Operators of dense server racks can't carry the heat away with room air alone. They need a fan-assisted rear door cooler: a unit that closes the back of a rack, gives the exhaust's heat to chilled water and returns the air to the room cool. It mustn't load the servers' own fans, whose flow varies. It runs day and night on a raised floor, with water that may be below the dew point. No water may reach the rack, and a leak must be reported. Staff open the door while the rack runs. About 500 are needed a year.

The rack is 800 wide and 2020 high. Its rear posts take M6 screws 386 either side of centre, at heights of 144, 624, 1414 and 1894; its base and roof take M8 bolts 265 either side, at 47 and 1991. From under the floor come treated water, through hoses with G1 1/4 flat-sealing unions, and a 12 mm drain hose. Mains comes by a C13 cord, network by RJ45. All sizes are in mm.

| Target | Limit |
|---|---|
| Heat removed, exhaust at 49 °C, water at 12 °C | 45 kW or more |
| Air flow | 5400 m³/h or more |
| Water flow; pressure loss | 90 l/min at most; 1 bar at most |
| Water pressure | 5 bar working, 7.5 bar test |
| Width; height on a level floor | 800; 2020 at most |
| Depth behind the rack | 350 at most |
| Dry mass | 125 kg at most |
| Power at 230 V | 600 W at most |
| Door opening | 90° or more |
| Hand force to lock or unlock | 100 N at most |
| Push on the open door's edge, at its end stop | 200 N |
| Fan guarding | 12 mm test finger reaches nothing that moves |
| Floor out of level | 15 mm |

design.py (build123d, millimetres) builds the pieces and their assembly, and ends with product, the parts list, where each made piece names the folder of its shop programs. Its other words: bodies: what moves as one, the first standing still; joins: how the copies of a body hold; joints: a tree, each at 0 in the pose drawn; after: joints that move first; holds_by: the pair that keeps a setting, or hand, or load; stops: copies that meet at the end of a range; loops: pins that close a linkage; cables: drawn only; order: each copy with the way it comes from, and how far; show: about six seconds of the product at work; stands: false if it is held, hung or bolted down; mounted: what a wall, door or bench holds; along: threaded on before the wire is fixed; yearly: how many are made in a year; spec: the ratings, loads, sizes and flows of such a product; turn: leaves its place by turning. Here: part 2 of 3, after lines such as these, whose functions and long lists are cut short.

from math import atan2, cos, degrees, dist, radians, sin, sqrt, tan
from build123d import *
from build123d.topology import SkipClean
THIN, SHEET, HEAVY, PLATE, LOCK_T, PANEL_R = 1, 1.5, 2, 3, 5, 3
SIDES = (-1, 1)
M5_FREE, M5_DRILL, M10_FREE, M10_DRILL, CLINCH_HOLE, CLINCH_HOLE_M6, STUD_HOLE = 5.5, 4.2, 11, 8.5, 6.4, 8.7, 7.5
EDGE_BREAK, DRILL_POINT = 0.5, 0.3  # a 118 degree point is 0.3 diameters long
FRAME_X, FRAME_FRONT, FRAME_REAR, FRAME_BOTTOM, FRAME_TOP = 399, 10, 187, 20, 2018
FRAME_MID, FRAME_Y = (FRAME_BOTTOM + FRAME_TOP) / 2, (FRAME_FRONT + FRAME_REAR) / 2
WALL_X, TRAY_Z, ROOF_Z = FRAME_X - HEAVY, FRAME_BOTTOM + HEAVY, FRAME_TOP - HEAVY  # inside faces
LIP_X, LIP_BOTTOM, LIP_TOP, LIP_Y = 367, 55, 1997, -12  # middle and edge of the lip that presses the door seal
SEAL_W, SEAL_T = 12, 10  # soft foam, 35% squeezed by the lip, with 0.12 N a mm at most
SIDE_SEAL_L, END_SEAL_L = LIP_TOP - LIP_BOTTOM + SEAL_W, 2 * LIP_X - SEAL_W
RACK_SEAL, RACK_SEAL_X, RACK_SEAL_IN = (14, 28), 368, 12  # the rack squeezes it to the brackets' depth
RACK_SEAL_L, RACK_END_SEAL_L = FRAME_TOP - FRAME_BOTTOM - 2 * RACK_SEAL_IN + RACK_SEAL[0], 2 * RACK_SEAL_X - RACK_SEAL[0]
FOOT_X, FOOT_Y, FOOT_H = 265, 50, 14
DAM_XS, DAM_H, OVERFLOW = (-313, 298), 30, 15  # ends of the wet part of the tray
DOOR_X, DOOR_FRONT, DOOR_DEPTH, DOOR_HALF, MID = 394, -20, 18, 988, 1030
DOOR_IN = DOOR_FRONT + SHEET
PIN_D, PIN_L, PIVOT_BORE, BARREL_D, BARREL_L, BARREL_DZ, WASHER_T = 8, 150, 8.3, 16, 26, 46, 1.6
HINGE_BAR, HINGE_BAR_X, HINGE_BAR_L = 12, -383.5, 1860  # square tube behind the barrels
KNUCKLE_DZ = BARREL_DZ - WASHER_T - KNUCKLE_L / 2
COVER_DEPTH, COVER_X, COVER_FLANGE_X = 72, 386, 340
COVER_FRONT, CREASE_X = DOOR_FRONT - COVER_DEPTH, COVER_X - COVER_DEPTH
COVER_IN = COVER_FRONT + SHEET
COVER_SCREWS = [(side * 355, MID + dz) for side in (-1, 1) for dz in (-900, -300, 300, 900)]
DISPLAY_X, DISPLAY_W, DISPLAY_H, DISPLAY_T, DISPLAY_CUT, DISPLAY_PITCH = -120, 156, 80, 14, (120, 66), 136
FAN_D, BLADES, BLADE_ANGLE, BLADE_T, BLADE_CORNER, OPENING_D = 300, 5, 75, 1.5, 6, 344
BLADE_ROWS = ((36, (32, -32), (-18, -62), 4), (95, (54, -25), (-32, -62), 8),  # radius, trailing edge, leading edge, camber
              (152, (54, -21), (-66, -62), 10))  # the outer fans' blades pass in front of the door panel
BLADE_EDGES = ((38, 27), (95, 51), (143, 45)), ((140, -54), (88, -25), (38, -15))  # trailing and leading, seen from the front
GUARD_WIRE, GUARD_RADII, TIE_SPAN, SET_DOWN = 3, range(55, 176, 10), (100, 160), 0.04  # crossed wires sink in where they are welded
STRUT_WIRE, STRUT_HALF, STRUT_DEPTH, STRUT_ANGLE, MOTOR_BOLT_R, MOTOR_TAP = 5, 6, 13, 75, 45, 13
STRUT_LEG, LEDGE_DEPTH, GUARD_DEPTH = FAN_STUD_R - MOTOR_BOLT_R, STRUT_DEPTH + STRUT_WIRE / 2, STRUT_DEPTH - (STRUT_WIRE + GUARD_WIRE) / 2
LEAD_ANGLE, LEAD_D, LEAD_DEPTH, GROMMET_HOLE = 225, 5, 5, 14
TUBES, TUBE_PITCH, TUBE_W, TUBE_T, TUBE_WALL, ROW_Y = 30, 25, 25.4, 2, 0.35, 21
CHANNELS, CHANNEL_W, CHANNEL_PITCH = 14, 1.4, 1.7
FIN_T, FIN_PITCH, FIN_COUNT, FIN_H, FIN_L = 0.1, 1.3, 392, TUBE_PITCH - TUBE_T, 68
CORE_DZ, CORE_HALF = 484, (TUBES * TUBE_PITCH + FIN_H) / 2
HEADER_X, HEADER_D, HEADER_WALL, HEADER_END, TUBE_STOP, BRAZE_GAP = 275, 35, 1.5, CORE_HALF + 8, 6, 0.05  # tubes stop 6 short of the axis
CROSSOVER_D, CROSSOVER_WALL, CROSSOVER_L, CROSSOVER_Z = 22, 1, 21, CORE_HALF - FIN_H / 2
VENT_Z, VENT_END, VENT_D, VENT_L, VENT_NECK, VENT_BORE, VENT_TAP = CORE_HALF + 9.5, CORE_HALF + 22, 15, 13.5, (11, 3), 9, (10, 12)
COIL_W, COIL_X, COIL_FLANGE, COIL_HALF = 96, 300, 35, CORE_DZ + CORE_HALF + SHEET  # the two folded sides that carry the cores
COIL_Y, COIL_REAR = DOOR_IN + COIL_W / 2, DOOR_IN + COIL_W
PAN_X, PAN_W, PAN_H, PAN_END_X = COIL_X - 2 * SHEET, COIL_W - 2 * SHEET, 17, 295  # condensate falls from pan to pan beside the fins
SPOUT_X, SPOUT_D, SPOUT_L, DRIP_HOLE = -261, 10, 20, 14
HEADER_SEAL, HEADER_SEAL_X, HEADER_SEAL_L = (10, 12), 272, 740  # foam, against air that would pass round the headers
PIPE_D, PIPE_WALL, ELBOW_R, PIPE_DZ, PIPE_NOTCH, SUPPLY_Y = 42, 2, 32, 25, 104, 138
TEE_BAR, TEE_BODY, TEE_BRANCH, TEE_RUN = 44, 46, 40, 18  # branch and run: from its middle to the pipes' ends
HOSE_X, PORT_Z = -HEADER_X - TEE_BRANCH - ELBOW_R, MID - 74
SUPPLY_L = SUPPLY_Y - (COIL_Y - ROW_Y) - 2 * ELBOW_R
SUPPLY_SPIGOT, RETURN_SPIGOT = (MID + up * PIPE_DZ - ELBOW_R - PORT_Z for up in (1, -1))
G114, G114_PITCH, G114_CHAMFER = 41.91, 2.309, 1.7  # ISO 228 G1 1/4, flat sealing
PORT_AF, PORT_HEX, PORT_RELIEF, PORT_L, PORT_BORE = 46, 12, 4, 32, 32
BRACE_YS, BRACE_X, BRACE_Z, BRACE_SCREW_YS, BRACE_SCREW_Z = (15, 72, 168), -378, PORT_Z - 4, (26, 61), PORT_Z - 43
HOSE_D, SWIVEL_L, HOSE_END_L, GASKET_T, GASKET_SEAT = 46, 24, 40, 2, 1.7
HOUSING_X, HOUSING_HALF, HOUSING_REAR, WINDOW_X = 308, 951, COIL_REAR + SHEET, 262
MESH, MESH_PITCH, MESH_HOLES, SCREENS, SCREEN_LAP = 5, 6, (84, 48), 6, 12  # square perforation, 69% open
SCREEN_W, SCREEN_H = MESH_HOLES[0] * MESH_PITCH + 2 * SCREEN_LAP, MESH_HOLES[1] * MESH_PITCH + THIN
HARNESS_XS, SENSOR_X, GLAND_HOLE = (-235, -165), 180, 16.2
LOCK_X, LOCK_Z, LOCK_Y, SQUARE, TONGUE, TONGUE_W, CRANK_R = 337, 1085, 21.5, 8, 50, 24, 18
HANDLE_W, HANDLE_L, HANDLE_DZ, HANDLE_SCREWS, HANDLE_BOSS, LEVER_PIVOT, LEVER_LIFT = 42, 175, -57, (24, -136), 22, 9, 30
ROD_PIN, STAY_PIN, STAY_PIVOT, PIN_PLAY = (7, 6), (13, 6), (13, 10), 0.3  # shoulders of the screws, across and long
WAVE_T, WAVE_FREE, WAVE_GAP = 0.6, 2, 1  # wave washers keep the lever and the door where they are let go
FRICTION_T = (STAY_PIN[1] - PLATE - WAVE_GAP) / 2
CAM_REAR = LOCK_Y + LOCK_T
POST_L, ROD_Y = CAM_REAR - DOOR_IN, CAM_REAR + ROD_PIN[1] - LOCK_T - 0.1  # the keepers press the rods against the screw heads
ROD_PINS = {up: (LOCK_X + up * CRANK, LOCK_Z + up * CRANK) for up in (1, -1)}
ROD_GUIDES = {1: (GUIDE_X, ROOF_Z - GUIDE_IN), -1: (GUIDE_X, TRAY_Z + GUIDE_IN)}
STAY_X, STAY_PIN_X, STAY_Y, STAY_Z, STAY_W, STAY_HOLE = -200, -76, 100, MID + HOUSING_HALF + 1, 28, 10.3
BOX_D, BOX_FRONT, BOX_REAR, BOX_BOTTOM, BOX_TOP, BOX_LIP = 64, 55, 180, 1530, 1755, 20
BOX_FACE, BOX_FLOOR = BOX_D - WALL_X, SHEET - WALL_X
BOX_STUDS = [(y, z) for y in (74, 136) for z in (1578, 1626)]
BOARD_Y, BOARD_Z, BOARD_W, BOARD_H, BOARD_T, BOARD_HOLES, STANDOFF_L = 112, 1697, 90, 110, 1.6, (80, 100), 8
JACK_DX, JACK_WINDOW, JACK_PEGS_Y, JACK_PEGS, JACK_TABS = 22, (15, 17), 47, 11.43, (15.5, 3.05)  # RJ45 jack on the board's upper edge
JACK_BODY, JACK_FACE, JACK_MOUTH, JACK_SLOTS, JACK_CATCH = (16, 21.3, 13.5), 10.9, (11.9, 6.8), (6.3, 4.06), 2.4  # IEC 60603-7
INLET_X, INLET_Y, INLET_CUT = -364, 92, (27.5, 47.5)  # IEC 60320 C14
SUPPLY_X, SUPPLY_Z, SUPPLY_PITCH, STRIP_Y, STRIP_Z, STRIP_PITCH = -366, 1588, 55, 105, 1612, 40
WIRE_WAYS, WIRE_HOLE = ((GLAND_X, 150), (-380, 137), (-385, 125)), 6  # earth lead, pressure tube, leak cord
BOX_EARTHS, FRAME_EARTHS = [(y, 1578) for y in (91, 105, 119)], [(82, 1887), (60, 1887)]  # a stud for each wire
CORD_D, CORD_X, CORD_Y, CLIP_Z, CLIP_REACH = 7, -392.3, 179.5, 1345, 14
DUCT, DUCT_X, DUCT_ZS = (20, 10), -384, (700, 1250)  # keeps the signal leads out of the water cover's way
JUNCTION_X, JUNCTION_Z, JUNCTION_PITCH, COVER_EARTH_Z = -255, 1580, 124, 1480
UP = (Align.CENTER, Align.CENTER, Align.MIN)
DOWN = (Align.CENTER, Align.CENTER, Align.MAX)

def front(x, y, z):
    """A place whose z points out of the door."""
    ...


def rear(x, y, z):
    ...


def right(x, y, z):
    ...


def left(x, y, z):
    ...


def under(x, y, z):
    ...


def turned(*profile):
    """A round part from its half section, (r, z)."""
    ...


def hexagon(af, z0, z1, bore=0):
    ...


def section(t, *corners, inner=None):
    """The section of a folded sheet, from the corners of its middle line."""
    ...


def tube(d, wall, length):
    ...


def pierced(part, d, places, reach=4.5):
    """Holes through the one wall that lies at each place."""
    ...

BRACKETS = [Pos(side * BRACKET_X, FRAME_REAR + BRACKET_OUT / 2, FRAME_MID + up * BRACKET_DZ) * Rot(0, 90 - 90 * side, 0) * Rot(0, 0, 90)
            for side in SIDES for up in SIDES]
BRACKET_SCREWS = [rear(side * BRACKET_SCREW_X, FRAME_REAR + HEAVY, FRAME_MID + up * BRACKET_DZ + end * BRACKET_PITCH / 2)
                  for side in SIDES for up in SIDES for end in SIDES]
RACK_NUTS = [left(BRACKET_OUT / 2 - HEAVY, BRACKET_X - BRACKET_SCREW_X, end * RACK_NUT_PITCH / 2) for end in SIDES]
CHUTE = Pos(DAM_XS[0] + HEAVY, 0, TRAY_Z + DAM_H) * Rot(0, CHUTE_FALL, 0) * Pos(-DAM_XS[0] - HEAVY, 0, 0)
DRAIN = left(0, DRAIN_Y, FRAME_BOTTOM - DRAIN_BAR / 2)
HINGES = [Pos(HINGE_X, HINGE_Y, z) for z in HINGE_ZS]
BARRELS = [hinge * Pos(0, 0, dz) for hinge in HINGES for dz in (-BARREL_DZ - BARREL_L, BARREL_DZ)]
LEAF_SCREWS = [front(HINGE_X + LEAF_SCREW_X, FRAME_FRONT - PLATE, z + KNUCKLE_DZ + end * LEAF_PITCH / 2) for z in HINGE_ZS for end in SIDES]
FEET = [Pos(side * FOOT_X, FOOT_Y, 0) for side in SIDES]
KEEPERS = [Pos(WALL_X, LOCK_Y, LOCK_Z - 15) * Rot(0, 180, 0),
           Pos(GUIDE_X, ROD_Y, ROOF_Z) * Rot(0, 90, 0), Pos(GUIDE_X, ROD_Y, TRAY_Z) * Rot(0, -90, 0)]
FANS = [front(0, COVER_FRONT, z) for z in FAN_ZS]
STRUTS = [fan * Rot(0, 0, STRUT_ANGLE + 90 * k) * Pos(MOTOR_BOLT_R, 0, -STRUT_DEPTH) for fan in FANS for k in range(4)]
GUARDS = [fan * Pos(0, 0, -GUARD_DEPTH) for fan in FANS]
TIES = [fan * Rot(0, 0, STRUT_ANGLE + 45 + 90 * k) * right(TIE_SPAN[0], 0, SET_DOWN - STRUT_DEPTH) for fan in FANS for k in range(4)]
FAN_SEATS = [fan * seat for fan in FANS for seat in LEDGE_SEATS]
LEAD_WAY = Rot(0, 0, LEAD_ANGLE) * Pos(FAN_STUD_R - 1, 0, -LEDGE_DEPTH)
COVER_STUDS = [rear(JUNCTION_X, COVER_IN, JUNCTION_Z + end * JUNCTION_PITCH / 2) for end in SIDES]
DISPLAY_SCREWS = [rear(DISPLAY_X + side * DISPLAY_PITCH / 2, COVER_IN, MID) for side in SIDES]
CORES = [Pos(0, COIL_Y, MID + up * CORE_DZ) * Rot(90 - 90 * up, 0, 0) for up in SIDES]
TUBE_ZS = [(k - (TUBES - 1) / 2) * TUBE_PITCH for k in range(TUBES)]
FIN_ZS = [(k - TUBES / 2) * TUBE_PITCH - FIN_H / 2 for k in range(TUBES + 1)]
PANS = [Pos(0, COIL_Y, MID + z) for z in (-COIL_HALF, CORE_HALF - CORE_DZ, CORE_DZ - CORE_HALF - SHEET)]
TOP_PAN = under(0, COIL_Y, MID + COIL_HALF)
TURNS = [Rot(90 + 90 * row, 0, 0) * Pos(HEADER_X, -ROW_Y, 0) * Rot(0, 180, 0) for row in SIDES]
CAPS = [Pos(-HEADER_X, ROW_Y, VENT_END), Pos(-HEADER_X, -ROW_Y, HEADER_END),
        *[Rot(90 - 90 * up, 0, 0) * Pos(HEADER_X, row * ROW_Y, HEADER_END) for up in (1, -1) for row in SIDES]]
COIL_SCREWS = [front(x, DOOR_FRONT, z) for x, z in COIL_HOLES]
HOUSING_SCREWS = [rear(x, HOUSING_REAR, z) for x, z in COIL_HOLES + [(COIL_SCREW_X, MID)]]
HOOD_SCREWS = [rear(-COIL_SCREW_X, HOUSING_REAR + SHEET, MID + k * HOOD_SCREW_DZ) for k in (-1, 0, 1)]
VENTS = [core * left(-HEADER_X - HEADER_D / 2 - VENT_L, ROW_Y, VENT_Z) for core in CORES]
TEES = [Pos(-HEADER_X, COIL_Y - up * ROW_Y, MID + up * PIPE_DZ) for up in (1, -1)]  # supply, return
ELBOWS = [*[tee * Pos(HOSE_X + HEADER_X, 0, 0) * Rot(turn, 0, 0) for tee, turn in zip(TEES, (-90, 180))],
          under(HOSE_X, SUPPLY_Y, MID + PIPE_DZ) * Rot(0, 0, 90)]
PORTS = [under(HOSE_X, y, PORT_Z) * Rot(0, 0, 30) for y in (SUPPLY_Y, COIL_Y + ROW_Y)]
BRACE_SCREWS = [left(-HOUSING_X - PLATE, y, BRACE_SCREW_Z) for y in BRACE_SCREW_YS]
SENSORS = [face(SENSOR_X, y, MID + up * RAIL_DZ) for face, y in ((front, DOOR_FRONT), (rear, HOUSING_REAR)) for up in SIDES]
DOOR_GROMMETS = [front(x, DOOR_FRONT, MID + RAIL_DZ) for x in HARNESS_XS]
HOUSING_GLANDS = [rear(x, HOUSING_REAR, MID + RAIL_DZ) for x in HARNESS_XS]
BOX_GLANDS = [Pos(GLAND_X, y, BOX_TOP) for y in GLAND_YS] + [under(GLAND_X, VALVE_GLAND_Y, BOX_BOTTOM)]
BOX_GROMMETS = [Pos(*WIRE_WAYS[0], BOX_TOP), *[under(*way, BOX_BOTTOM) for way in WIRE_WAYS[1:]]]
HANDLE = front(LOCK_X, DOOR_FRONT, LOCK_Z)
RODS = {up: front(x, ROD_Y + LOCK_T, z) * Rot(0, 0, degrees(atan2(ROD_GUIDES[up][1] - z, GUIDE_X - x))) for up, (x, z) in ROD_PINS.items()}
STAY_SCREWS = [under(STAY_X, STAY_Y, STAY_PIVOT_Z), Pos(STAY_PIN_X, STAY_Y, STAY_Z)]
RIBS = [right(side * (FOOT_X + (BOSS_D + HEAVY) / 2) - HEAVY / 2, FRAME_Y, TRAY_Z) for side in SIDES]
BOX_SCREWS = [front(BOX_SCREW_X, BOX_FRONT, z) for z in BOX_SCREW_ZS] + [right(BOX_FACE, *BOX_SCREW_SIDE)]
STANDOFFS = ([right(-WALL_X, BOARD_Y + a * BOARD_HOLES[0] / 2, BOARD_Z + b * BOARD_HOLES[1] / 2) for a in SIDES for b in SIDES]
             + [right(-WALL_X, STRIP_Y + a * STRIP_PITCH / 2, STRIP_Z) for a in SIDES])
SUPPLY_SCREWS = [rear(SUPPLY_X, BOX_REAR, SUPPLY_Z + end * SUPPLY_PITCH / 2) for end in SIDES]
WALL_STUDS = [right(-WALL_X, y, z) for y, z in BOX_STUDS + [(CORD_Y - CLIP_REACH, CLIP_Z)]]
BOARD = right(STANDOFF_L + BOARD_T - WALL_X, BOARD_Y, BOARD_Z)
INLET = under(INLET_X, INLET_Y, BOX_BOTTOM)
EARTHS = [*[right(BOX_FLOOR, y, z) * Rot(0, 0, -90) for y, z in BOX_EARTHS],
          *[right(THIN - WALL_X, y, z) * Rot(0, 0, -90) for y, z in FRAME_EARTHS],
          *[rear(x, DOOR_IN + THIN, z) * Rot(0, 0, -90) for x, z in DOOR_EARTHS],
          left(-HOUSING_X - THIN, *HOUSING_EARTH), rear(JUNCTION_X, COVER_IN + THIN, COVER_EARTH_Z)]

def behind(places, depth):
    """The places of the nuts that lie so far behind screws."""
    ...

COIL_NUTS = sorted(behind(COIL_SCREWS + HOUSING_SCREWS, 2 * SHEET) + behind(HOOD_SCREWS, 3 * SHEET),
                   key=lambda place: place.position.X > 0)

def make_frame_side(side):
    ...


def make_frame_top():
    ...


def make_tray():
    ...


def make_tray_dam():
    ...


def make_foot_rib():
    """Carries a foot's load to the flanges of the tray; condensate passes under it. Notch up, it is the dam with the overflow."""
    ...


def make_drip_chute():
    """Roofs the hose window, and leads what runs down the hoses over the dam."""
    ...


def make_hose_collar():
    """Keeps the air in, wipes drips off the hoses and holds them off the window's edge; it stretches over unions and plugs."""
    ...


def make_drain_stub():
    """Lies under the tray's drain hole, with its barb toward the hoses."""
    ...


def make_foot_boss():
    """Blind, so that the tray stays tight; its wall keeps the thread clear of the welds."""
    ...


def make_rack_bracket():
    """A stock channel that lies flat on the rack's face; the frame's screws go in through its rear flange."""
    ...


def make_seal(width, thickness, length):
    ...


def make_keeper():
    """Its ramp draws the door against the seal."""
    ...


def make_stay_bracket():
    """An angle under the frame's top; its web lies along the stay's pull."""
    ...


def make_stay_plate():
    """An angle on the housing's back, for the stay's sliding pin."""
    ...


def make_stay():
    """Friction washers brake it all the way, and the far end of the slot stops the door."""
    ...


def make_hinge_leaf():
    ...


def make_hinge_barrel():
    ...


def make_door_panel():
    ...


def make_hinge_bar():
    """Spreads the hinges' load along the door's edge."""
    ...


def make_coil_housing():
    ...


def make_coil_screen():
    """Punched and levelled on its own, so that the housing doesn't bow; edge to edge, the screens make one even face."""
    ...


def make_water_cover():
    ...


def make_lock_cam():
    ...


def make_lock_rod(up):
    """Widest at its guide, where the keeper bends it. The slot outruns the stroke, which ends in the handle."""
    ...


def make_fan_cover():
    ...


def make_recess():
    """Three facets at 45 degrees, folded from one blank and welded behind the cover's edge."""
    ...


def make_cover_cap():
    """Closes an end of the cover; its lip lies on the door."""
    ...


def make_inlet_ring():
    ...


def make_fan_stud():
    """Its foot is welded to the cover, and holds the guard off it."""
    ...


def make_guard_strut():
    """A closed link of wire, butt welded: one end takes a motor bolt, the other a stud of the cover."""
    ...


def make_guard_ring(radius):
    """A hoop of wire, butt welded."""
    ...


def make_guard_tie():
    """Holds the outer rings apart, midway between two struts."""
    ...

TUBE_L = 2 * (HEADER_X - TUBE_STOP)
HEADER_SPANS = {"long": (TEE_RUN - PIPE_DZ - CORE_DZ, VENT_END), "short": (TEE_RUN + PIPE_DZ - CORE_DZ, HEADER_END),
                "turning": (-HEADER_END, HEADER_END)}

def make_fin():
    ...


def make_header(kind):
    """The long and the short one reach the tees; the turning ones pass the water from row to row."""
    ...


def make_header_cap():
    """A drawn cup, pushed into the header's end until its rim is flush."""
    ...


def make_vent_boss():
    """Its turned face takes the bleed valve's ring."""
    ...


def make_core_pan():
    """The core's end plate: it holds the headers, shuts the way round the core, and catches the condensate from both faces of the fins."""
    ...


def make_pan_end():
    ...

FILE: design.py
def make_coil_side():
    """One piece serves both sides of the coil; on the hinge side the pipes leave through its notch."""
    web, tip, y = SHEET / 2 - COIL_X, COIL_FLANGE - COIL_X, (COIL_W - SHEET) / 2
    with BuildPart() as channel:
        with BuildSketch(Pos(0, COIL_Y, MID)):
            add(section(SHEET, (tip, -y), (web, -y), (web, y), (tip, y)))
        extrude(amount=COIL_HALF, both=True)
        with Locations((-COIL_X, COIL_Y, MID)):
            Box(6 * SHEET, 2 * COIL_W, PIPE_NOTCH, mode=Mode.SUBTRACT)
        with Locations((-COIL_X, DOOR_IN, MID)):
            Box(3 * COIL_FLANGE, COIL_W, PIPE_NOTCH, mode=Mode.SUBTRACT)
    return pierced(channel.part, CLINCH_HOLE, COIL_NUTS)


def make_pipe_tee():
    """A header of each core ends in its cross bore, and an elbow is welded to its spigot."""
    with BuildPart() as tee:
        Box(TEE_BAR, TEE_BAR, TEE_BODY)
        Cylinder(PIPE_D / 2, TEE_BRANCH, align=UP)
        Cylinder(TEE_RUN, TEE_BRANCH, align=UP, mode=Mode.SUBTRACT)
        with Locations(front(0, 0, 0)):
            Hole(HEADER_D / 2 + BRAZE_GAP)
    return tee.part


def make_water_port(spigot):
    """The spigot is welded to an elbow, the hexagon goes into the brace, and the hose is screwed to its end."""
    major, root, relief = G114 / 2, G114 / 2 - G114_CHAMFER, PORT_HEX + PORT_RELIEF
    with BuildPart() as port:
        add(hexagon(PORT_AF, 0, PORT_HEX))
        add(turned((0, -spigot), (PIPE_D / 2 - EDGE_BREAK, -spigot), (PIPE_D / 2, EDGE_BREAK - spigot), (PIPE_D / 2, PORT_HEX), (root, PORT_HEX),
                   (root, relief), (major, relief), (major, PORT_L - G114_CHAMFER), (root, PORT_L), (0, PORT_L)))
        Hole(PORT_BORE / 2)
    return port.part


def make_port_brace():
    (near, flange, far), x, z = BRACE_YS, -HOUSING_X - PLATE / 2, BRACE_Z - PLATE / 2
    root = -HOUSING_X - 3 * PLATE
    with BuildPart() as brace:
        with BuildSketch(Plane.XZ.offset(-flange)):
            add(section(PLATE, (root, z), (x, z), (x, BRACE_SCREW_Z - 10)))
        extrude(amount=flange - near)
        with BuildSketch(Plane.XY.offset(BRACE_Z)) as shelf:
            Polygon((BRACE_X, near), (root, near), (root, far), (BRACE_X, far), align=None)
            fillet(shelf.vertices().filter_by(lambda corner: corner.X < root - 1 or corner.Y > flange), 25)
            with Locations(*[(HOSE_X, port.position.Y) for port in PORTS]):
                RegularPolygon(PORT_AF / 2 + 0.2, 6, major_radius=False, rotation=30, mode=Mode.SUBTRACT)
        extrude(amount=-PLATE)
    return pierced(brace.part, M5_FREE, BRACE_SCREWS)

# ---------------------------------------------------------------- control box
def make_control_box():
    h, mid_z = SHEET / 2, (BOX_BOTTOM + BOX_TOP) / 2
    back, face, near, far = h - WALL_X, BOX_FACE - THIN - h, BOX_FRONT + THIN + h, BOX_REAR - h
    with BuildPart() as box:
        with BuildSketch(Plane.XY.offset(mid_z)):
            add(section(SHEET, (back + BOX_LIP, near), (back, near), (back, far), (face, far), (face, far - BOX_LIP)))
        extrude(amount=(BOX_TOP - BOX_BOTTOM) / 2 - 2 * SHEET, both=True)
        with BuildSketch(Plane.XZ.offset(-(near + far) / 2)):
            add(section(SHEET, (face, BOX_BOTTOM + h), (back, BOX_BOTTOM + h), (back, BOX_TOP - h), (face, BOX_TOP - h)))
        extrude(amount=(far - near) / 2 - 1.5 * SHEET, both=True)
        with Locations((INLET_X, INLET_Y, BOX_BOTTOM)):
            Box(*INLET_CUT, 2 * SHEET, mode=Mode.SUBTRACT)
        with Locations((STANDOFF_L + BOARD_T - WALL_X + JACK_WINDOW[0] / 2 - 0.5, BOARD_Y + JACK_DX, BOX_TOP)):
            Box(*JACK_WINDOW, 2 * SHEET, mode=Mode.SUBTRACT)
    part = pierced(box.part, STUD_HOLE, [right(back, y, z) for y, z in BOX_STUDS])
    part = pierced(part, CLINCH_HOLE, BOX_SCREWS)
    part = pierced(pierced(part, GLAND_HOLE, BOX_GLANDS), WIRE_HOLE, BOX_GROMMETS)
    part = pierced(part, 5, [right(back, y, z) for y, z in BOX_EARTHS])
    return pierced(pierced(part, 4.2, STANDOFFS), 3.4, SUPPLY_SCREWS)


def make_box_hood():
    h = THIN / 2
    with BuildPart() as hood:
        with BuildSketch(Plane.XY.offset(BOX_BOTTOM)):
            add(section(THIN, (1 - WALL_X, BOX_FRONT + h), (BOX_FACE - h, BOX_FRONT + h), (BOX_FACE - h, BOX_REAR)))
        extrude(amount=BOX_TOP - BOX_BOTTOM)
    return pierced(hood.part, M5_FREE, BOX_SCREWS)


def make_controller_board():
    with BuildPart() as board:
        with BuildSketch():
            Rectangle(BOARD_W, BOARD_H)
            with GridLocations(*BOARD_HOLES, 2, 2):
                Circle(3.2 / 2, mode=Mode.SUBTRACT)
            with Locations((JACK_DX, JACK_PEGS_Y)), GridLocations(JACK_PEGS, 0, 2, 1):
                Circle(3.25 / 2, mode=Mode.SUBTRACT)
            with Locations((JACK_DX, JACK_PEGS_Y - JACK_TABS[1])), GridLocations(JACK_TABS[0], 0, 2, 1):  # for the tabs of its shield
                Circle(1.6 / 2, mode=Mode.SUBTRACT)
        extrude(amount=BOARD_T)
    return board.part


# ---------------------------------------------------------------- bought units
def washer(bore, outside, t):
    return turned((bore / 2, 0), (outside / 2, 0), (outside / 2, t), (bore / 2, t))


def make_screw(d, length, head_d, head_h, key):
    with BuildPart() as screw:
        Cylinder(head_d / 2, head_h, align=UP)
        fillet(screw.edges().sort_by(Axis.Z)[-1], 0.8 * head_h)
        Cylinder(d / 2, length, align=DOWN)
        add(hexagon(key, head_h / 3, head_h), mode=Mode.SUBTRACT)
    return screw.part


def make_shoulder_screw(d, length, shoulder_d, shoulder_l, head_d, head_h):
    """DIN 923; the shoulder seats on z = 0."""
    top = shoulder_l + head_h
    with BuildPart() as screw:
        add(turned((0, -length), (d / 2, -length), (d / 2, 0), (shoulder_d / 2, 0),
                   (shoulder_d / 2, shoulder_l), (head_d / 2, shoulder_l), (head_d / 2, top), (0, top)))
        with Locations((0, 0, top)):
            Box(head_d, d / 4, head_h, mode=Mode.SUBTRACT)
    return screw.part


def make_flange_bolt(length):
    with BuildPart() as bolt:
        add(turned((0, -length), (3, -length), (3, 0), (7.1, 0), (7.1, 1.1), (5, 2), (0, 2)))
        add(hexagon(10, 1, 6.6))
    return bolt.part


def make_flange_nut():
    with BuildPart() as nut:
        add(turned((5, 0), (10.9, 0), (10.9, 1.5), (7.5, 3), (5, 3)))
        add(hexagon(15, 1, 10, 10))
    return nut.part


def make_lock_nut(flange=0):
    """M5 with a nylon insert."""
    with BuildPart() as nut:
        add(hexagon(8, 0, 4.7 + flange, 5))
        with Locations((0, 0, 4.7 + flange)):
            add(turned((2.5, 0), (3.75, 0), (3.2, 1.5), (2.5, 1.5)))
        if flange:
            add(washer(5, 11.8, flange))
    return nut.part


def make_clinch_nut(d=5, shank=CLINCH_HOLE, body=8.7, height=2):
    return turned((d / 2, -0.9), (shank / 2, -0.9), (shank / 2, 0), (body / 2, 0), (body / 2, height), (d / 2, height))


def make_weld_stud():
    return turned((0, 0), (3.25, 0), (3.25, 1), (2.5, 1), (2.5, 12), (0, 12))


def make_hinge_pin():
    groove = -2 * (BARREL_DZ + BARREL_L) - 0.5
    return turned((0, -PIN_L), (3, -PIN_L), (PIN_D / 2, 1 - PIN_L), (PIN_D / 2, groove - 0.95),
                  (3.5, groove - 0.95), (3.5, groove), (PIN_D / 2, groove), (PIN_D / 2, 0), (6, 0), (6, 2), (0, 2))


def make_e_clip():
    with BuildPart() as clip:
        add(washer(7, 14, 0.9))
        Box(8, 5.9, 2, align=(Align.MIN, Align.CENTER, Align.CENTER), mode=Mode.SUBTRACT)
    return clip.part


def make_foot():
    with BuildPart() as foot:
        add(turned((0, 0), (20, 0), (20, 4), (18, 5), (10, 7), (5, 7), (5, FOOT_H + 40), (0, FOOT_H + 40)))
        add(hexagon(17, 6, FOOT_H))
    return foot.part


def make_fan_motor():
    face = -LEDGE_DEPTH
    with BuildPart() as motor:
        add(turned((0, -2), (33, -2), (35, -4), (35, face), (53, face), (53, -30), (6, -30), (6, -66), (0, -66)))
        with Locations((0, 0, face)), PolarLocations(MOTOR_BOLT_R, 4, STRUT_ANGLE):
            Cylinder(6 / 2, MOTOR_TAP, align=DOWN, mode=Mode.SUBTRACT)
        with Locations((0, 0, -2)), PolarLocations(28, 4, STRUT_ANGLE):  # screws of its lid
            Hole(2, 1)
    return motor.part


def make_fan_impeller():
    """Cambered, twisted sickle blades on the motor's outer rotor; it turns clockwise, seen from the aisle."""
    with BuildPart() as blade:
        for r, trailing, leading, camber in BLADE_ROWS:
            with BuildSketch(right(r, 0, 0)):
                with BuildLine():
                    SagittaArc(trailing, leading, camber)
                trace(line_width=BLADE_T)
        loft()
        with BuildSketch() as outline:
            with BuildLine():
                trailing, leading = [ThreePointArc(*edge) for edge in BLADE_EDGES]
                RadiusArc(trailing @ 1, leading @ 0, FAN_D / 2)
                Line(leading @ 1, trailing @ 0)
            make_face()
            fillet(outline.vertices().sort_by(Axis.X)[-2:], BLADE_CORNER)
        extrude(amount=-COVER_DEPTH, mode=Mode.INTERSECT)
    with BuildPart() as impeller:
        with PolarLocations(0, BLADES, BLADE_ANGLE):
            add(blade.part)
        with Locations((0, 0, -31)):
            Cylinder(54, 20, align=UP, mode=Mode.SUBTRACT)
        add(turned((6.1, -31), (51, -31), (51, -68), (45, -74), (0, -74), (0, -66.1), (6.1, -66.1)))
    return impeller.part


def make_display():
    with BuildPart() as display:
        with BuildSketch():
            Rectangle(DISPLAY_W, DISPLAY_H)
            Ellipse(DISPLAY_W / 2, 1.5 * DISPLAY_H, mode=Mode.INTERSECT)
        extrude(amount=DISPLAY_T)
        chamfer(display.faces().sort_by(Axis.Z)[-1].edges(), 4)
        Box(DISPLAY_CUT[0] - 2, DISPLAY_CUT[1] - 2, 18, align=DOWN)
        with Locations((0, 0, DISPLAY_T)):
            Box(72, 36, 2, align=DOWN, mode=Mode.SUBTRACT)
            with GridLocations(100, 17, 2, 3):  # six buttons
                Box(16, 13, 2)
        with GridLocations(DISPLAY_PITCH, 0, 2, 1):
            Cylinder(5 / 2, 8, align=UP, mode=Mode.SUBTRACT)
    return display.part


def make_display_window():
    with BuildPart() as window:
        with Locations((0, 0, DISPLAY_T - 2)):
            Box(72, 36, 1, align=UP)
    return window.part


def make_handle_dish():
    with BuildPart() as dish:
        with BuildSketch():
            with Locations((0, HANDLE_DZ)):
                RectangleRounded(HANDLE_W, HANDLE_L, 4)
        extrude(amount=LEVER_PIVOT)
        with BuildSketch(Plane.XY.offset(2)):  # the folded lever lies between its walls and can't turn
            Circle(19)
            Rectangle(25, 129, align=(Align.CENTER, Align.MAX))
        extrude(amount=LEVER_PIVOT, mode=Mode.SUBTRACT)
        Cylinder(HANDLE_BOSS / 2, LOCK_Y - DOOR_FRONT - WAVE_GAP, align=DOWN)
        Hole(12.1 / 2)
        with Locations(*[(0, dz) for dz in HANDLE_SCREWS]):
            Cylinder(5 / 2, 7.5, align=UP, mode=Mode.SUBTRACT)
    return dish.part


def make_handle_spindle():
    shoulder = DOOR_FRONT - LOCK_Y
    with BuildPart() as spindle:
        add(turned((0, shoulder), (6, shoulder), (6, 2.1), (7, 2.1), (7, 14), (0, 14)))
        with Locations(right(0, 0, LEVER_PIVOT)):
            Cylinder(2, 24)
        with Locations((0, 0, shoulder)):  # 8 square drive
            Box(SQUARE, SQUARE, LOCK_T - 0.2, align=DOWN)
        with Locations(under(0, 0, shoulder - LOCK_T)):
            Hole(6 / 2, 12)
    return spindle.part


def make_handle_lever():
    with BuildPart() as lever:
        with BuildSketch(right(0, 0, LEVER_PIVOT)):
            SlotCenterPoint((-60, 0), (0, 0), 12)
            Circle(2.05, mode=Mode.SUBTRACT)
        extrude(amount=12, both=True)
        Box(14.2, 24, 40, mode=Mode.SUBTRACT)
        with BuildSketch(Pos(0, -95, LEVER_PIVOT + 6)):  # face of the DIN half cylinder
            Circle(17 / 2)
            SlotCenterPoint((0, -10), (0, -19.5), 10)
        extrude(amount=-1, mode=Mode.SUBTRACT)
    return lever.part


def make_bleed_valve():
    with BuildPart() as valve:
        add(turned((0, -10), (VENT_TAP[0] / 2, -10), (VENT_TAP[0] / 2, 10), (3, 10), (3, 15), (3.6, 16), (2.6, 20), (0, 20)))
        add(hexagon(13, 0, 10))
    return valve.part


def make_flat_tube():
    with BuildPart() as flat:
        with BuildSketch(Plane.YZ):
            SlotOverall(TUBE_W, TUBE_T)
            with GridLocations(CHANNEL_PITCH, 0, CHANNELS, 1):
                Rectangle(CHANNEL_W, TUBE_T - 2 * TUBE_WALL, mode=Mode.SUBTRACT)
        extrude(amount=TUBE_L / 2, both=True)
    return flat.part


def make_elbow():
    """Its ends look along z and x."""
    with BuildPart() as elbow:
        with BuildSketch(Plane.XY.offset(ELBOW_R)):
            Circle(PIPE_D / 2)
            Circle(PIPE_D / 2 - PIPE_WALL, mode=Mode.SUBTRACT)
        revolve(axis=Axis((ELBOW_R, 0, ELBOW_R), (0, -1, 0)), revolution_arc=90)
    return elbow.part


def make_hose_union():
    """Union nut and the body of the rotary joint; z = 0 is the face of the port."""
    bore = PORT_BORE / 2
    with BuildPart() as union:
        add(hexagon(50, -14, 6, G114))
        add(turned((bore, GASKET_SEAT), (24, GASKET_SEAT), (24, SWIVEL_L), (bore + 3, SWIVEL_L), (bore + 3, 8), (bore, 8)))
    return union.part


def make_hose_tail():
    bore, shoulder = PORT_BORE / 2, SWIVEL_L + 0.1
    return turned((bore, 8.1), (bore + 2.95, 8.1), (bore + 2.95, shoulder), (HOSE_D / 2, shoulder), (HOSE_D / 2, HOSE_END_L), (bore, HOSE_END_L))


def make_sensor():
    with BuildPart() as sensor:
        add(turned((0, -7), (2.5, -7), (2.5, 22), (0, 22)))
        add(hexagon(10, 0, 6))
    return sensor.part


def make_gland():
    with BuildPart() as gland:
        add(turned((4.5, -7), (8, -7), (8, 0), (9, 0), (9, 18), (6, 23), (4.5, 23)))
        add(hexagon(19, 0, 5.5, 10))
        add(hexagon(19, 6.5, 15, 10))
    return gland.part


def make_grommet(hole, bore, lip):
    r, back = hole / 2, -SHEET - lip
    return turned((bore / 2, lip), (r + lip, lip), (r + lip, 0), (r, 0), (r, -SHEET), (r + lip / 2, -SHEET), (r, back), (bore / 2, back))


def make_cord_clip():
    with BuildPart() as clip:
        Box(2 * CLIP_REACH - 6, 12, SHEET, align=UP)
        Hole(7 / 2)
        with Locations(front(CLIP_REACH, 0, CORD_X + WALL_X)):
            Cylinder(CORD_X + WALL_X, 12)
            Hole(CORD_D / 2)
    return clip.part


def make_lead_duct():
    with BuildPart() as duct:
        with BuildSketch():
            Rectangle(*DUCT)
            Rectangle(DUCT[0] - 2 * THIN, DUCT[1] - 2 * THIN, mode=Mode.SUBTRACT)
        extrude(amount=DUCT_ZS[1] - DUCT_ZS[0])
    return duct.part


def make_ring_terminal():
    with BuildPart() as terminal:
        add(washer(5.3, 9.5, 0.8))
        with Locations((6, 0, 0)):
            Box(6, 3.4, 0.8, align=UP)
        with Locations(right(7.3, 0, 2.4)):
            Cylinder(2.3, 10.5, align=UP)
    return terminal.part


def make_mains_inlet():
    with BuildPart() as inlet:
        Box(31, 51.5, 3, align=UP)
        Box(INLET_CUT[0] - 0.4, INLET_CUT[1] - 0.4, 24, align=DOWN)
        with BuildSketch(Pos(0, -13.5, 3)):
            Polygon((-12.3, -8.3), (12.3, -8.3), (12.3, 3.3), (7.3, 8.3), (-7.3, 8.3), (-12.3, 3.3), align=None)
        extrude(amount=-16.5, mode=Mode.SUBTRACT)
        with Locations((-7, -15.5, -1.5), (7, -15.5, -1.5), (0, -11.5, 1.5)):  # the earth pin makes first
            Box(2, 4, 15.5, align=DOWN)
        with Locations((-4, 14, -24), (4, 14, -24), (0, -11.5, -24)):  # switched and fused live, neutral, earth
            Box(0.8, 4.8, 8, align=DOWN)
        with Locations((0, 14, 3)):
            Box(19.2, 13, 18, mode=Mode.SUBTRACT)
        with Locations((0, 0.3, 3)):  # fuse drawer
            Box(23, 7, 1, align=UP)
        with BuildSketch(Plane.XZ):  # snaps
            x = INLET_CUT[0] / 2
            Polygon((x - 0.5, -SHEET - 0.1), (x + 0.7, -SHEET - 0.1), (x - 0.5, -SHEET - 7), align=None)
            mirror(about=Plane.YZ)
        extrude(amount=4, both=True)
    return inlet.part


def make_mains_plug():
    """IEC 60320 C13, drawn in the inlet's coordinates."""
    with BuildPart() as plug:
        with BuildSketch(Pos(0, -13.5, 3.5)):
            Polygon((-11.5, -7.9), (11.5, -7.9), (11.5, 3), (6.6, 7.9), (-6.6, 7.9), (-11.5, 3), align=None)
        extrude(amount=-17)
        with Locations((-7, -15.5, -14), (7, -15.5, -14), (0, -11.5, -14)):
            Box(2, 4, 16, align=UP, mode=Mode.SUBTRACT)
        with Locations((0, -13.5, 3.5)):
            Box(26, 18, 30, align=UP)
            Cylinder(5.5, 50, align=UP)
    return plug.part


def make_mains_rocker():
    with BuildPart() as rocker:
        with BuildSketch(Plane.XZ):
            Polygon((-8.8, 3.2), (-8.2, -3), (8.2, -3), (8.8, 3.2), (0, 1.8), align=None)
        extrude(amount=6.3, both=True)
    return rocker.part


def make_network_jack():
    """Stands on z = 0 with its pegs on the x axis; the mouth looks along y, and the plug's latch lies toward the board."""
    floor, down = 4.7, (Align.CENTER, Align.MAX, Align.MAX)
    with BuildPart() as jack:
        with Locations((0, JACK_FACE, 0)):
            Box(*JACK_BODY, align=(Align.CENTER, Align.MAX, Align.MIN))
        with GridLocations(JACK_PEGS, 0, 2, 1):
            Cylinder(3.1 / 2, 3, align=DOWN)
        with Locations((0, JACK_FACE, floor + JACK_MOUTH[1])):
            Box(JACK_MOUTH[0], 11, JACK_MOUTH[1], align=down, mode=Mode.SUBTRACT)
        with Locations((0, JACK_FACE, floor)):
            Box(JACK_SLOTS[0], 11, 1.6, align=down, mode=Mode.SUBTRACT)
            Box(JACK_SLOTS[1], 11, 3.2, align=down, mode=Mode.SUBTRACT)
        with Locations((0, JACK_FACE - JACK_CATCH, floor)):  # room for the latch behind the catch
            Box(JACK_SLOTS[0], 11 - JACK_CATCH, 3.2, align=down, mode=Mode.SUBTRACT)
    return jack.part


def make_power_supply():
    with BuildPart() as supply:
        Box(51, 78, 28, align=UP)
        with Locations((0, 39, 15)):
            Box(51, 28, 13, align=UP, mode=Mode.SUBTRACT)
        with Locations((0, 32, 15)), GridLocations(7.62, 0, 5, 1):  # L, N, earth, minus, plus
            Cylinder(2.7, 2.5, align=UP)
        with GridLocations(0, SUPPLY_PITCH, 1, 2):
            Cylinder(3 / 2, 2.5, align=UP, mode=Mode.SUBTRACT)  # a screw may enter by 2
    return supply.part


def make_terminal_block():
    with BuildPart() as block:
        Box(STRIP_PITCH + 8, 16, BOARD_T, align=UP)
        Box(30, 20, 14, align=UP)
        with GridLocations(STRIP_PITCH, 0, 2, 1):
            Hole(3.2 / 2)
        with Locations((0, 0, 14)), GridLocations(10, 10, 3, 2):
            Hole(2, 3)
    return block.part


def make_junction_box():
    with BuildPart() as box:
        Box(24, JUNCTION_PITCH + 20, SHEET, align=UP)
        Box(56, 100, 30, align=UP)
        with GridLocations(0, JUNCTION_PITCH, 1, 2):
            Hole(STUD_HOLE / 2)
    return box.part


if __name__ == "__main__":
    screw, small_screw = make_screw(5, 8, 9.5, 2.75, 3), make_screw(3, 6, 5.6, 2.4, 2)
    clinch, stud, nut, big_nut = make_clinch_nut(), make_weld_stud(), make_lock_nut(0.9), make_flange_nut()
    pivot, rack_nut, wave = make_shoulder_screw(5, 7, *ROD_PIN, 11, 2.7), make_clinch_nut(6, CLINCH_HOLE_M6, 11, 4), washer(13.2, 24, WAVE_GAP)
    shim = washer(5.3, 10, THIN)  # keeps a nut on the full thread of its stud
    side_seal, end_seal = make_seal(SEAL_W, SEAL_T, SIDE_SEAL_L), make_seal(SEAL_W, SEAL_T, END_SEAL_L)
    rack_seal, rack_end_seal = make_seal(*RACK_SEAL, RACK_SEAL_L), make_seal(*RACK_SEAL, RACK_END_SEAL_L)
    header_seal, coil_side = make_seal(*HEADER_SEAL, HEADER_SEAL_L), make_coil_side()
    rib, boss, foot, bracket, keeper = make_foot_rib(), make_foot_boss(), make_foot(), make_rack_bracket(), make_keeper()
    leaf, barrel, pin, clip, cap = make_hinge_leaf(), make_hinge_barrel(), make_hinge_pin(), make_e_clip(), make_cover_cap()
    ring, strut, motor, impeller, bolt = make_inlet_ring(), make_guard_strut(), make_fan_motor(), make_fan_impeller(), make_flange_bolt(16)
    wires, tie, fan_stud = {radius: make_guard_ring(radius) for radius in GUARD_RADII}, make_guard_tie(), make_fan_stud()

    flat_tube, fin, trough, pan_end, header_cap = make_flat_tube(), make_fin(), make_core_pan(), make_pan_end(), make_header_cap()
    headers, crossover = {kind: make_header(kind) for kind in HEADER_SPANS}, tube(CROSSOVER_D, CROSSOVER_WALL, CROSSOVER_L)
    tee, elbow, vent_boss, valve, screen = make_pipe_tee(), make_elbow(), make_vent_boss(), make_bleed_valve(), make_coil_screen()
    sensor, gland, grommet, terminal = make_sensor(), make_gland(), make_grommet(GROMMET_HOLE, 10, 2), make_ring_terminal()
    assembly = Compound(children=[
        make_frame_side(-1),  # Hinge upright-1
        make_frame_side(1),  # Lock upright-1
        make_frame_top(),  # Frame top-1
        make_tray(),  # Condensate tray-1
        right(DAM_XS[1], FRAME_Y, TRAY_Z) * make_tray_dam(),  # Tray dam-1
        *[place * rib for place in RIBS + [right(DAM_XS[0], FRAME_Y, TRAY_Z + DAM_H) * Rot(0, 0, 180)]],  # Foot rib
        CHUTE * make_drip_chute(),  # Drip chute-1
        CHUTE * Pos(0, 0, SHEET) * make_hose_collar(),  # Hose collar-1
        DRAIN * make_drain_stub(),  # Drain stub-1
        *[place * under(0, 0, TRAY_Z) * boss for place in FEET],  # Foot boss
        *[place * foot for place in FEET],  # Levelling foot
        *[place * Pos(0, 0, FRAME_BOTTOM - 5) * hexagon(16, 0, 5, 10) for place in FEET],  # Foot nut
        *[place * keeper for place in KEEPERS],  # Keeper
        make_stay_bracket(),  # Stay bracket-1
        *[place * bracket for place in BRACKETS],  # Rack bracket
        *[place * seat * rack_nut for place in BRACKETS for seat in RACK_NUTS],  # Rack nut
        *[place * screw for place in BRACKET_SCREWS],  # Bracket screw
        *[place * clinch for place in behind(BRACKET_SCREWS, 2 * HEAVY) + behind(LEAF_SCREWS, PLATE + HEAVY)],  # Frame nut
        *[rear(side * RACK_SEAL_X, FRAME_REAR, FRAME_MID) * rack_seal for side in SIDES],  # Rack seal
        *[rear(side * LIP_X, DOOR_IN, (LIP_TOP + LIP_BOTTOM) / 2) * side_seal for side in SIDES],  # Side seal
        *[rear(0, FRAME_REAR, z) * Rot(0, 0, 90) * rack_end_seal for z in (FRAME_BOTTOM + RACK_SEAL_IN, FRAME_TOP - RACK_SEAL_IN)],  # Rack end seal
        *[rear(0, DOOR_IN, z) * Rot(0, 0, 90) * end_seal for z in (LIP_BOTTOM, LIP_TOP)],  # End seal
        *[hinge * Pos(0, 0, KNUCKLE_DZ) * leaf for hinge in HINGES],  # Hinge leaf
        *[place * screw for place in LEAF_SCREWS],  # Hinge screw
        *[hinge * Pos(0, 0, BARREL_DZ - WASHER_T) * washer(8.4, 16, WASHER_T) for hinge in HINGES],  # Hinge washer
        *[place * barrel for place in BARRELS],  # Hinge barrel
        *[hinge * Pos(0, 0, BARREL_DZ + BARREL_L) * pin for hinge in HINGES],  # Hinge pin
        *[hinge * Pos(0, 0, -BARREL_DZ - BARREL_L - 1.42) * clip for hinge in HINGES],  # Hinge clip
        Pos(STAY_X, STAY_Y, STAY_Z + FRICTION_T) * make_stay(),  # Door stay-1
        STAY_SCREWS[0] * make_shoulder_screw(10, 13.5, *STAY_PIVOT, 20, 4.6),  # Stay pivot-1
        STAY_SCREWS[1] * make_shoulder_screw(10, 13.5, *STAY_PIN, 20, 4.6),  # Stay screw-1
        *[STAY_SCREWS[1] * Pos(0, 0, z) * washer(13.2, 24, FRICTION_T) for z in (0, FRICTION_T + PLATE)],  # Friction washer
        STAY_SCREWS[1] * Pos(0, 0, 2 * FRICTION_T + PLATE) * wave,  # Stay spring-1
        *[place * big_nut for place in behind(STAY_SCREWS, PLATE)],  # Stay nut
        make_stay_plate(),  # Stay plate-1
        make_door_panel(),  # Door panel-1
        Pos(HINGE_BAR_X, DOOR_IN + HINGE_BAR / 2, MID) * make_hinge_bar(),  # Hinge bar-1
        make_coil_housing(),  # Coil housing-1
        *[front(0, COIL_REAR, MID + (k - (SCREENS - 1) / 2) * SCREEN_H) * screen for k in range(SCREENS)],  # Coil screen
        *[place * clinch for place in behind(SENSORS, SHEET) + behind(BRACE_SCREWS, PLATE + SHEET)],  # Door nut
        *[place * screw for place in COIL_SCREWS],  # Coil screw
        *[place * screw for place in HOUSING_SCREWS],  # Housing screw
        make_water_cover(),  # Water cover-1
        *[place * screw for place in HOOD_SCREWS],  # Water cover screw
        *[core * Pos(0, row * ROW_Y, z) * flat_tube for core in CORES for row in SIDES for z in TUBE_ZS],  # Flat tube
        *[core * Pos(-(FIN_COUNT - 1) * FIN_PITCH / 2, -FIN_L / 2, z) * fin for core in CORES for z in FIN_ZS],  # Fin
        *[core * Pos(-HEADER_X, -ROW_Y, 0) * headers["short"] for core in CORES],  # Short header
        *[core * Pos(-HEADER_X, ROW_Y, 0) * headers["long"] for core in CORES],  # Long header
        *[core * place * headers["turning"] for core in CORES for place in TURNS],  # Turning header
        *[core * rear(HEADER_X, 0, up * CROSSOVER_Z) * crossover for core in CORES for up in SIDES],  # Crossover
        *[core * place * header_cap for core in CORES for place in CAPS],  # Header cap
        *[place * vent_boss for place in VENTS],  # Vent boss
        *[place * trough for place in PANS + [TOP_PAN]],  # Core pan
        *[place * right(side * PAN_END_X, 0, SHEET) * pan_end for place in PANS for side in SIDES],  # Pan end
        *[place * Pos(SPOUT_X, 0, SHEET - SPOUT_L / 2) * tube(SPOUT_D, THIN, SPOUT_L) for place in PANS],  # Pan spout
        *[place * coil_side for place in (Pos(), Pos(0, 0, 2 * MID) * Rot(0, 180, 0))],  # Coil side
        *[place * clinch for place in COIL_NUTS],  # Coil nut
        *[rear(side * HEADER_SEAL_X, DOOR_IN + SHEET, MID + up * CORE_DZ) * header_seal for side in SIDES for up in SIDES],  # Header seal
        *[place * left(0, 0, 0) * tee for place in TEES],  # Pipe tee
        *[place * elbow for place in ELBOWS],  # Pipe elbow
        rear(HOSE_X, SUPPLY_Y - ELBOW_R - SUPPLY_L / 2, MID + PIPE_DZ) * tube(PIPE_D, PIPE_WALL, SUPPLY_L),  # Supply pipe-1
        PORTS[0] * make_water_port(SUPPLY_SPIGOT),  # Supply port-1
        PORTS[1] * make_water_port(RETURN_SPIGOT),  # Return port-1
        make_port_brace(),  # Port brace-1
        *[place * screw for place in BRACE_SCREWS],  # Brace screw
        *[place * Pos(0, 0, PORT_L) * washer(PORT_BORE, 39, GASKET_T) for place in PORTS],  # Port gasket
        *[place * Pos(0, 0, PORT_L) * Rot(0, 0, 30) * make_hose_union() for place in PORTS],  # Hose union
        *[place * Pos(0, 0, PORT_L) * make_hose_tail() for place in PORTS],  # Hose tail
        *[place * valve for place in VENTS],  # Bleed valve
        HANDLE * make_handle_dish(),  # Handle dish-1
        HANDLE * make_handle_spindle(),  # Handle spindle-1
        HANDLE * make_handle_lever(),  # Handle lever-1
        *[rear(LOCK_X, DOOR_IN, LOCK_Z + dz) * screw for dz in HANDLE_SCREWS],  # Handle screw
        rear(LOCK_X, LOCK_Y - WAVE_GAP, LOCK_Z) * wave,  # Lock spring-1
        front(LOCK_X, CAM_REAR, LOCK_Z) * make_lock_cam(),  # Lock cam-1
        rear(LOCK_X, CAM_REAR, LOCK_Z) * make_flange_bolt(10),  # Cam screw-1
        RODS[1] * make_lock_rod(1),  # Upper rod-1
        RODS[-1] * make_lock_rod(-1),  # Lower rod-1
        *[rear(x, DOOR_IN, z) * hexagon(8, 0, POST_L, 5) for x, z in ROD_GUIDES.values()],  # Rod post
        *[front(x, DOOR_FRONT, z) * screw for x, z in ROD_GUIDES.values()],  # Post screw
        *[rear(x, CAM_REAR, z) * pivot for x, z in [*ROD_PINS.values(), *ROD_GUIDES.values()]],  # Rod screw
        make_fan_cover(),  # Fan cover-1
        make_recess(),  # Handle recess-1
        *[Pos(0, 0, MID + up * DOOR_HALF) * Rot(0, 90 - 90 * up, 0) * cap for up in SIDES],  # Cover cap
        *[front(x, DOOR_FRONT - SHEET, z) * clinch for x, z in COVER_SCREWS],  # Cover nut
        *[rear(x, DOOR_IN, z) * screw for x, z in COVER_SCREWS],  # Cover screw
        *[place * stud for place in COVER_STUDS],  # Cover stud
        *[place * Pos(0, 0, SHEET) * shim for place in COVER_STUDS],  # Stud washer
        *[place * Pos(0, 0, SHEET + THIN) * nut for place in COVER_STUDS],  # Stud nut
        *[fan * ring for fan in FANS],  # Inlet ring
        *[place * under(0, 0, LEDGE_DEPTH - SHEET) * fan_stud for place in FAN_SEATS],  # Fan stud
        *[place * nut for place in behind(FAN_SEATS, SHEET)],  # Ring nut
        *[place * strut for place in STRUTS],  # Guard strut
        *[place * wires[55] for place in GUARDS],  # Guard ring 110
        *[place * wires[65] for place in GUARDS],  # Guard ring 130
        *[place * wires[75] for place in GUARDS],  # Guard ring 150
        *[place * wires[85] for place in GUARDS],  # Guard ring 170
        *[place * wires[95] for place in GUARDS],  # Guard ring 190
        *[place * wires[105] for place in GUARDS],  # Guard ring 210
        *[place * wires[115] for place in GUARDS],  # Guard ring 230
        *[place * wires[125] for place in GUARDS],  # Guard ring 250
        *[place * wires[135] for place in GUARDS],  # Guard ring 270
        *[place * wires[145] for place in GUARDS],  # Guard ring 290
        *[place * wires[155] for place in GUARDS],  # Guard ring 310
        *[place * wires[165] for place in GUARDS],  # Guard ring 330
        *[place * wires[175] for place in GUARDS],  # Guard ring 350
        *[place * tie for place in TIES],  # Guard tie
        *[fan * motor for fan in FANS],  # Fan motor
        *[fan * impeller for fan in FANS],  # Fan impeller
        *[place * Pos(0, 0, STRUT_WIRE / 2) * bolt for place in STRUTS],  # Motor bolt
        *[place * grommet for place in DOOR_GROMMETS + behind([fan * LEAD_WAY for fan in FANS], SHEET)],  # Grommet
        front(DISPLAY_X, COVER_FRONT, MID) * make_display(),  # Display-1
        front(DISPLAY_X, COVER_FRONT, MID) * make_display_window(),  # Display window-1
        *[place * screw for place in DISPLAY_SCREWS],  # Display screw
        rear(JUNCTION_X, COVER_IN, JUNCTION_Z) * make_junction_box(),  # Junction box-1
        *[place * sensor for place in SENSORS],  # Air sensor
        *[place * gland for place in HOUSING_GLANDS + BOX_GLANDS],  # Cable gland
        *[place * hexagon(22, 0, 5, 16) for place in behind(HOUSING_GLANDS + BOX_GLANDS, SHEET)],  # Gland nut

        make_control_box(),  # Control box-1
        *[place * make_grommet(WIRE_HOLE, 4, 1.5) for place in BOX_GROMMETS],  # Wire grommet
        make_box_hood(),  # Box hood-1
        *[place * screw for place in BOX_SCREWS],  # Hood screw
        *[place * clinch for place in behind(BOX_SCREWS, THIN + SHEET)],  # Hood nut
        WALL_STUDS[-1] * make_cord_clip(),  # Cord clip-1
        Pos(DUCT_X, FRAME_REAR - HEAVY - DUCT[1] / 2, DUCT_ZS[0]) * make_lead_duct(),  # Lead duct-1
        *[place * stud for place in WALL_STUDS],  # Box stud
        *[place * Pos(0, 0, SHEET) * shim for place in WALL_STUDS],  # Box washer
        *[place * Pos(0, 0, SHEET + THIN) * nut for place in WALL_STUDS],  # Box nut
        *[place * washer(3, 4.2, STANDOFF_L) for place in STANDOFFS],  # Standoff
        right(STANDOFF_L - WALL_X, BOARD_Y, BOARD_Z) * make_controller_board(),  # Controller board-1
        BOARD * Pos(JACK_DX, JACK_PEGS_Y) * make_network_jack(),  # Network jack-1
        right(STANDOFF_L - WALL_X, STRIP_Y, STRIP_Z) * make_terminal_block(),  # Terminal block-1
        *[place * Pos(0, 0, STANDOFF_L + BOARD_T) * small_screw for place in STANDOFFS],  # Board screw
        front(SUPPLY_X, BOX_REAR - SHEET, SUPPLY_Z) * make_power_supply(),  # Power supply-1
        *[place * washer(3.2, 7, 0.5) for place in SUPPLY_SCREWS],  # Supply washer
        *[place * Pos(0, 0, 0.5) * make_screw(3, 4, 5.6, 2.4, 2) for place in SUPPLY_SCREWS],  # Supply screw
        INLET * make_mains_inlet(),  # Mains inlet-1
        INLET * Pos(0, 14, 2) * Rot(0, -9, 0) * make_mains_rocker(),  # Mains switch-1
        INLET * make_mains_plug(),  # Mains plug-1
        *[right(-WALL_X, y, z) * turned((0, 0), (2.5, 0), (2.5, 10), (0, 10)) for y, z in BOX_EARTHS],  # Box earth stud
        *[place * Pos(0, 0, -THIN) * stud for place in EARTHS[len(BOX_EARTHS):]],  # Earth stud
        *[place * terminal for place in EARTHS],  # Earth terminal
        *[place * Pos(0, 0, 0.8) * shim for place in EARTHS],  # Earth washer
        *[place * Pos(0, 0, 0.8 + THIN) * make_lock_nut() for place in EARTHS],  # Earth nut
    ])


# ---------------------------------------------------------------- product
X, Y, Z, MINUS_X, MINUS_Y, MINUS_Z = [1, 0, 0], [0, 1, 0], [0, 0, 1], [-1, 0, 0], [0, -1, 0], [0, 0, -1]
FRAME_PAINT, DOOR_PAINT, COVER_PAINT, BLACKENED = "#35393a paint", "#1c1e1f paint", "#4d4e50 paint", "black passivation"
GUARD_RINGS = [f"Guard ring {2 * radius}" for radius in GUARD_RADII]


def ids(name, count, first=1):
    return [f"{name}-{k}" for k in range(first, first + count)]


def ones(*names):
    return [f"{name}-1" for name in names]


def made(material, finish, *names, **more):
    return {name: {"folder": name.lower().replace(" ", "_"), "material": material, "finish": finish, **more} for name in names}


def standard(size, *names, **more):
    return {name: {"bought": size, **more} for name in names}


def unit(name, sold_as, material, finish, grams, *threads, **more):
    return {name: {"bought": sold_as, "material": material, "finish": finish, "grams": grams, "threads": list(threads), **more}}


def units(uses, kind, *words):
    return {name: entry for use in uses for name, entry in unit(f"{use} {kind}", *words).items()}


def thread(male, d, pitch, z0, z1, x=0, y=0):
    return {"male": male, "d": d, "pitch": pitch, "from": [x, y, z0], "to": [x, y, z1]}


def joined(how, these, those):
    """Pairs two lists; the shorter one serves equal shares of the longer."""
    return [[copy, those[k * len(those) // len(these)], how] for k, copy in enumerate(these)]


def put(copies, way=None, travel=40):
    step = {"put": [copies] if isinstance(copies, str) else copies}
    return step | ({} if not way else {"path": way} if isinstance(way[0], list) else {"from": way, "travel": travel})


def at(place, *point):
    return list((place * Pos(*point)).position)
